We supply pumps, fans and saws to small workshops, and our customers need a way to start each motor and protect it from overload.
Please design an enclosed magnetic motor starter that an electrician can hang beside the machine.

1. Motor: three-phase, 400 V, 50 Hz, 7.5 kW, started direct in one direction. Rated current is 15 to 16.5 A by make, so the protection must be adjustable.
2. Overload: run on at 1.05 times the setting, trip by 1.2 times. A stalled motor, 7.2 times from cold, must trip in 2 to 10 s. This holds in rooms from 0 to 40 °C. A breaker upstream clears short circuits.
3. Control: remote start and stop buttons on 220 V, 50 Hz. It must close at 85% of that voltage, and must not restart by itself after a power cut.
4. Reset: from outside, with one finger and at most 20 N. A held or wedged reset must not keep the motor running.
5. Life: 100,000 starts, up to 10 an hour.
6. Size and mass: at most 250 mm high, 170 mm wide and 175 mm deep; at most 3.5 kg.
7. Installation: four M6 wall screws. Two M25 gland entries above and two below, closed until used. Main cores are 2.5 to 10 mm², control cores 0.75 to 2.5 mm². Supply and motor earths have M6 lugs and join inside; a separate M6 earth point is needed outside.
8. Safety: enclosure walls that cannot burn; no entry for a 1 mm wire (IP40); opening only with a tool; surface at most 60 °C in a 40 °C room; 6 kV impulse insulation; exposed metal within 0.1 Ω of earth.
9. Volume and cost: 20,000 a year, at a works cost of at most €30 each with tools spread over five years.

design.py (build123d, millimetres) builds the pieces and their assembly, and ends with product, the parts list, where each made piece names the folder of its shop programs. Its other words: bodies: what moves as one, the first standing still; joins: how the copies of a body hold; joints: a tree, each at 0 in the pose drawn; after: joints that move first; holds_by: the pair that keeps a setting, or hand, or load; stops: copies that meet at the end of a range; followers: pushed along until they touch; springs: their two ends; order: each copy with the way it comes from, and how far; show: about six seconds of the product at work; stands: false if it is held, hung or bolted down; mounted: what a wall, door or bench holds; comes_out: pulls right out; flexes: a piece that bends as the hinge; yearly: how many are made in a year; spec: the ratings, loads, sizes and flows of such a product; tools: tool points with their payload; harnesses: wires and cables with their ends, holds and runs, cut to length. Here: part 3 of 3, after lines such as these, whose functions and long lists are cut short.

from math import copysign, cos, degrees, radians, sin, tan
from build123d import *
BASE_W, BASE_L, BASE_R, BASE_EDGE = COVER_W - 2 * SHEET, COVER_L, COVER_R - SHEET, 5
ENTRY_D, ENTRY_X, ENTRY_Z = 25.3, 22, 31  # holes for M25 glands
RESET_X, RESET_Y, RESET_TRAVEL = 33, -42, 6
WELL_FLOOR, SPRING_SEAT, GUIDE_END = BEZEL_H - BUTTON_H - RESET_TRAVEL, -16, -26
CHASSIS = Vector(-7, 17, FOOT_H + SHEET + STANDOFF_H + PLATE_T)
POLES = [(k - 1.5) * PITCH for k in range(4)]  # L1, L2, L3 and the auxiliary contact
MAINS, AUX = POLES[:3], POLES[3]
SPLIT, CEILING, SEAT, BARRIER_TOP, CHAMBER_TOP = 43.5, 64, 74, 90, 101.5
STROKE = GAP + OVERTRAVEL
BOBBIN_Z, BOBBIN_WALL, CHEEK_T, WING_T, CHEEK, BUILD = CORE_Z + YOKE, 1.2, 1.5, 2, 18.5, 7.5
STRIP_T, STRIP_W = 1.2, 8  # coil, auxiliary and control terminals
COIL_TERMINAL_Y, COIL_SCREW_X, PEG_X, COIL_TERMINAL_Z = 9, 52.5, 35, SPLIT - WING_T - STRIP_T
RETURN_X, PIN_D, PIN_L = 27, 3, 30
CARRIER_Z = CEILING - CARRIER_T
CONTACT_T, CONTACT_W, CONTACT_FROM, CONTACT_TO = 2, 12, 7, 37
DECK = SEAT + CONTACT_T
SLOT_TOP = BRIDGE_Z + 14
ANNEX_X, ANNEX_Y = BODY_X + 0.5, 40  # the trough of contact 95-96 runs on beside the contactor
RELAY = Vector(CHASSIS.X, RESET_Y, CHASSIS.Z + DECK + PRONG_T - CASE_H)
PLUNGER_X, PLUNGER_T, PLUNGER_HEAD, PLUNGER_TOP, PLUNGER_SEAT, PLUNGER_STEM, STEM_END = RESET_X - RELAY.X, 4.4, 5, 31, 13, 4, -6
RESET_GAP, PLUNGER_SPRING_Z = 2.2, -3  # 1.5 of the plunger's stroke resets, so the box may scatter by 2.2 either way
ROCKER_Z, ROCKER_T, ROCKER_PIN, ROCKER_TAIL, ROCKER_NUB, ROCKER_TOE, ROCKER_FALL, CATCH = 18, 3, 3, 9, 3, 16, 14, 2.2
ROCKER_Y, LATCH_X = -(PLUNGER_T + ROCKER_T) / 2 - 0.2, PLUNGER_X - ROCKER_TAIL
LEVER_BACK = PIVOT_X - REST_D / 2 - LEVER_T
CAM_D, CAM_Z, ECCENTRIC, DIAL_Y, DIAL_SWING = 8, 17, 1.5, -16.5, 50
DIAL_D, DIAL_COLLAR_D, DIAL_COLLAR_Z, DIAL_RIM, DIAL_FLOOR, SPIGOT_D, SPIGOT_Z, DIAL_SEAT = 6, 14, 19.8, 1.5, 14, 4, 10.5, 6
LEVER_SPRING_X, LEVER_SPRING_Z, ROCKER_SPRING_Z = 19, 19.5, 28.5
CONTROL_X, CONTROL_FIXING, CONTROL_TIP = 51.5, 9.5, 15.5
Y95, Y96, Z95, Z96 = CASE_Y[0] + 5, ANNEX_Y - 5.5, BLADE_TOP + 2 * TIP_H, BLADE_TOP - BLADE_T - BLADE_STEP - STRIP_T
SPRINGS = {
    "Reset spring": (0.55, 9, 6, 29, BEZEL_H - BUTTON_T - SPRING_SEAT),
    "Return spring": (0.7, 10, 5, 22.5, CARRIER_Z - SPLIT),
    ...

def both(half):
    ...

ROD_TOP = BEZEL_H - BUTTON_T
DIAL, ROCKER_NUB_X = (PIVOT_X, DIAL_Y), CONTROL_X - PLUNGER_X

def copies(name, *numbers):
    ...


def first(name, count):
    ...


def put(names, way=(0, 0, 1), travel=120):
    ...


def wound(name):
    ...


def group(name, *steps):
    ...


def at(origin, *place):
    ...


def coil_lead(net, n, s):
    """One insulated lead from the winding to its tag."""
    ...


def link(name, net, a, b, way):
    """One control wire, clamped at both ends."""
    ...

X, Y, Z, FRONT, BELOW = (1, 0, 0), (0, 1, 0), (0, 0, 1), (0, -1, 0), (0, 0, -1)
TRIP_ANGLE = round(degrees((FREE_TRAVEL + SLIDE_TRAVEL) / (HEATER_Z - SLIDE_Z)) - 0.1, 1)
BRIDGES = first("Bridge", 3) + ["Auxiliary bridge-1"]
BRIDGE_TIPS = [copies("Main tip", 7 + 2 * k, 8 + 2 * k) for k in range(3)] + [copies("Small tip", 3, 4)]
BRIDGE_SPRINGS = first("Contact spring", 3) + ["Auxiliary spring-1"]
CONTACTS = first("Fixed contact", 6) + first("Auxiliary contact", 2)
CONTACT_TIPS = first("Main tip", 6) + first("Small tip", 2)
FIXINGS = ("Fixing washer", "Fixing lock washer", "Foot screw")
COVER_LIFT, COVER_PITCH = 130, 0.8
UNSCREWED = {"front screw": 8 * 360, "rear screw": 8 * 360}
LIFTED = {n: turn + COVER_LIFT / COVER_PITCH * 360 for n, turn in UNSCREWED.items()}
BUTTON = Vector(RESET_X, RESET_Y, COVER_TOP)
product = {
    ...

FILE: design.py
    "stops": [
        {"joint": "magnet", "at": 0, "between": ["Carrier-1", "Upper housing-1"]},
        {"joint": "magnet", "at": STROKE, "between": ["Armature-1", "Core-1"]},
        {"joint": "reset", "at": 0, "between": ["Rod clip-1", "Bezel-1"]},
        {"joint": "reset", "at": RESET_TRAVEL, "between": ["Button-1", "Bezel-1"]},
        {"joint": "latch", "at": 0, "between": ["Latch lever-1", "Setting arm-1"]},
        {"joint": "push", "at": 0, "between": ["Plunger-1", "Relay lid-1"]},
        {"joint": "push", "at": RESET_TRAVEL, "between": ["Plunger-1", "Relay case-1"]},
        *[{"joint": "setting", "at": a, "between": ["Dial-1", "Relay lid-1"]} for a in both(DIAL_SWING)],
    ],
    "springs": [
        {"copy": "Reset spring-1", "from": ["cover", at(BUTTON, 0, 0, SPRING_SEAT)], "to": ["button", at(BUTTON, 0, 0, ROD_TOP)]},
        *[{"copy": c, "from": ["frame", at(CHASSIS, x, 0, SPLIT)], "to": ["carrier", at(CHASSIS, x, 0, CARRIER_Z)]} for c, x in zip(first("Return spring", 2), both(RETURN_X))],
        *[{"copy": c, "from": [f"bridge {k + 1}", at(CHASSIS, POLES[k], 0, SLOT_TOP - SPRINGS[c[:-2]][4])], "to": ["carrier", at(CHASSIS, POLES[k], 0, SLOT_TOP)]} for k, c in enumerate(BRIDGE_SPRINGS)],
        {"copy": "Plunger spring-1", "from": ["frame", at(RELAY, PLUNGER_X, 0, PLUNGER_SPRING_Z)], "to": ["plunger", at(RELAY, PLUNGER_X, 0, PLUNGER_SEAT)]},
        {"copy": "Rocker spring-1", "from": ["rocker", at(RELAY, CONTROL_X, ROCKER_Y, ROCKER_Z + ROCKER_T / 2)], "to": ["frame", at(RELAY, CONTROL_X, ROCKER_Y, ROCKER_SPRING_Z)]},
        {"copy": "Dial spring-1", "from": ["frame", at(RELAY, *DIAL, DIAL_SEAT)], "to": ["dial", at(RELAY, *DIAL, SPIGOT_Z)]},
        {"copy": "Lever spring-1", "from": ["frame", at(RELAY, LEVER_SPRING_X, 0, LEVER_SPRING_Z)], "to": ["lever", at(RELAY, LEVER_BACK, 0, LEVER_SPRING_Z)]},
    ],
    "harnesses": [
        coil_lead("A1", 2, 1), coil_lead("A2", 1, -1),
        link("Trip link", "A2", ("Coil terminal-1", at(CHASSIS, COIL_SCREW_X + 5.5, -COIL_TERMINAL_Y, SPLIT - WING_T), X),
             ("Control terminal-2", at(RELAY, CONTROL_X, ANNEX_Y, Z96 + STRIP_T), Y), [60]),
        link("Holding link", "A1", ("Coil terminal-2", at(CHASSIS, COIL_SCREW_X + 5.5, COIL_TERMINAL_Y, SPLIT - WING_T), X),
             ("Auxiliary contact-1", at(CHASSIS, AUX, CONTACT_TO, DECK), Y), [95]),
    ],
    "order": [
        put("Base-1"), put("Base lug-1", FRONT), put("Base lug-2", Y), put([*first("Standoff", 4), "Earth stud-1"]), put("Weld nut-1", (-1, 0, 0), 25),
        group("cover", put("Cover-1"), put("Cover lug-1", FRONT), put("Cover lug-2", Y), put("Label-1"), put("Bezel-1"), put("Reset spring-1"),
              group("button", put("Button-1"), put("Reset rod-1", BELOW)), put("@button"), put("Rod clip-1", (-1, 0, 0), 15)),
        *[group(f"bridge {k + 1}", put(BRIDGES[k]), put(BRIDGE_TIPS[k], BELOW)) for k in range(4)],
        *[group(f"contact {k + 1}", put(c), put(t)) for k, (c, t) in enumerate(zip(CONTACTS, CONTACT_TIPS))],
        group("armature", put("Armature-1"), put(copies("Core rivet", 5, 6, 7, 8), X)),
        group("carrier", put("Carrier-1"), put("@armature", BELOW), put("Armature pin-1", X)),
        group("core", put("Core-1"), put(first("Core rivet", 4), X), put(first("Shading ring", 2))),
        group("coil", put("Bobbin-1"), wound("Winding-1"), wound("Coil wrap-1"), {"put": first("Coil terminal", 2), "path": [[0, 0, -6], [40, 0, 0]]}),
        group("arc chute", put("Arc cover-1"), put(first("Arc shield", 6), BELOW)),
        group("contactor", put("Lower housing-1"), put("Core pad-1"), put("@core"), put("@coil"), put(first("Return spring", 2)), put("@carrier"),
              put("Upper housing-1"), put(first("Housing screw", 4)), *[put(f"@contact {k + 1}") for k in range(8)], put(first("Contact screw", 8)),
              *[{"put": [f"@bridge {k + 1}"], "path": [[0, 0, 8], [0, 60, 0]]} for k in range(4)], put(BRIDGE_SPRINGS, Y),
              put("@arc chute"), put(first("Arc cover screw", 2))),
        *[group(f"heater {n}", put(f"Heater-{n}"), put(f"Prong-{n}")) for n in (1, 2, 3)],
        *[group(f"heater set {n}", put(f"Bimetal-{n}"), put(f"Load terminal-{n}"), wound(f"Heater sleeve-{n}"), put(f"@heater {n}", BELOW)) for n in (1, 2, 3)],
        group("terminal 95", put("Control terminal-1"), put("Small tip-5", BELOW)),
        group("blade", put("Contact blade-1"), put("Contact rivet-1"), put("Control terminal-2", BELOW)),
        group("lever", put("Compensator-1"), put("Latch lever-1"), put("Calibrating screw-1", X), put("Setting arm-1", FRONT)),
        group("plunger", put("Plunger-1"), put("Rocker-1", FRONT)),
        group("latch", put("@lever"), put("@plunger", X)),
        group("relay", put("Relay case-1"), put("Trip slide-1", (-1, 0, 0)), *[put(f"@heater set {n}") for n in (1, 2, 3)], put("@blade"), put("@terminal 95"),
              put(first("Relay screw", 8)), put("Plunger spring-1"), put("@latch"),
              put("Lever spring-1"), put("Dial spring-1"), put("Dial-1"), put("Rocker spring-1"), put("Relay lid-1"), put(first("Lid screw", 2))),
        group("chassis", put("Mounting plate-1"), put("Relay bracket-1"), put("@contactor"), *[put(first(name, 4)) for name in FIXINGS],
              put("@relay"), *[put(copies(name, 5, 6)) for name in FIXINGS],
              *[put(first(f"Main {name}", 9) + first(f"Small {name}", 6)) for name in ("clamp", "lock washer", "terminal screw")]),
        put(first("Grommet", 2), FRONT), put(copies("Grommet", 3, 4), Y),
        put("Earth washer-1", X), put("Earth lock washer-1", X), put("Earth screw-1", X),
        *[put(c) for c in ("Earth washer-2", "Earth lock washer-2", "Earth nut-1")],
        put("@chassis"), *[put(copies(name, 7, 8, 9, 10)) for name in FIXINGS[:2]], put(first("Plate screw", 4)),
        put("Guard-1"), put(first("Guard screw", 3)),
        put("@cover"), put(first("Cover washer", 2)), put(first("Cover lock washer", 2)), put(first("Cover screw", 2)),
    ],
    "show": [
        {"move": {"reset": RESET_TRAVEL}, "seconds": 0.5},
        {"move": {"reset": 0}, "seconds": 0.4},
        {"move": UNSCREWED, "seconds": 0.8},
        {"move": {"cover": COVER_LIFT, **LIFTED}, "seconds": 1.2},
        {"move": {"magnet": STROKE}, "seconds": 0.5},
        {"move": {f"heat {n}": TRIP_ANGLE for n in (1, 2, 3)}, "seconds": 1.5},
        {"move": {"magnet": 0}, "seconds": 0.5},
    ],
    "stands": False,
    "mounted": ["Base-1"],
    "spec": {
        "volts": 400, "amps": 16, "hz": 50, "ka": 3, "watts_lost": 20, "cooling": "AN", "ip": 40, "size": [152, 222, 156],
        "grams": 3050,
        "mates": [*[["Base-1", "gland hole M25", [x, s * BASE_L / 2, ENTRY_Z], [0, s, 0]] for s in (-1, 1) for x in both(ENTRY_X)], ["Earth stud-1", "stud M6"]],
        "swap": {"pull": Z, "grip": "Cover-1", "release": "front screw", "live": False, "tools": True},  # both cover screws must come out
        "work": [{"drive": "reset", "by": "finger", "out": "push", "travel": RESET_TRAVEL - RESET_GAP}],
        "hot": {c: 185 for c in first("Heater", 3)},
    },
}
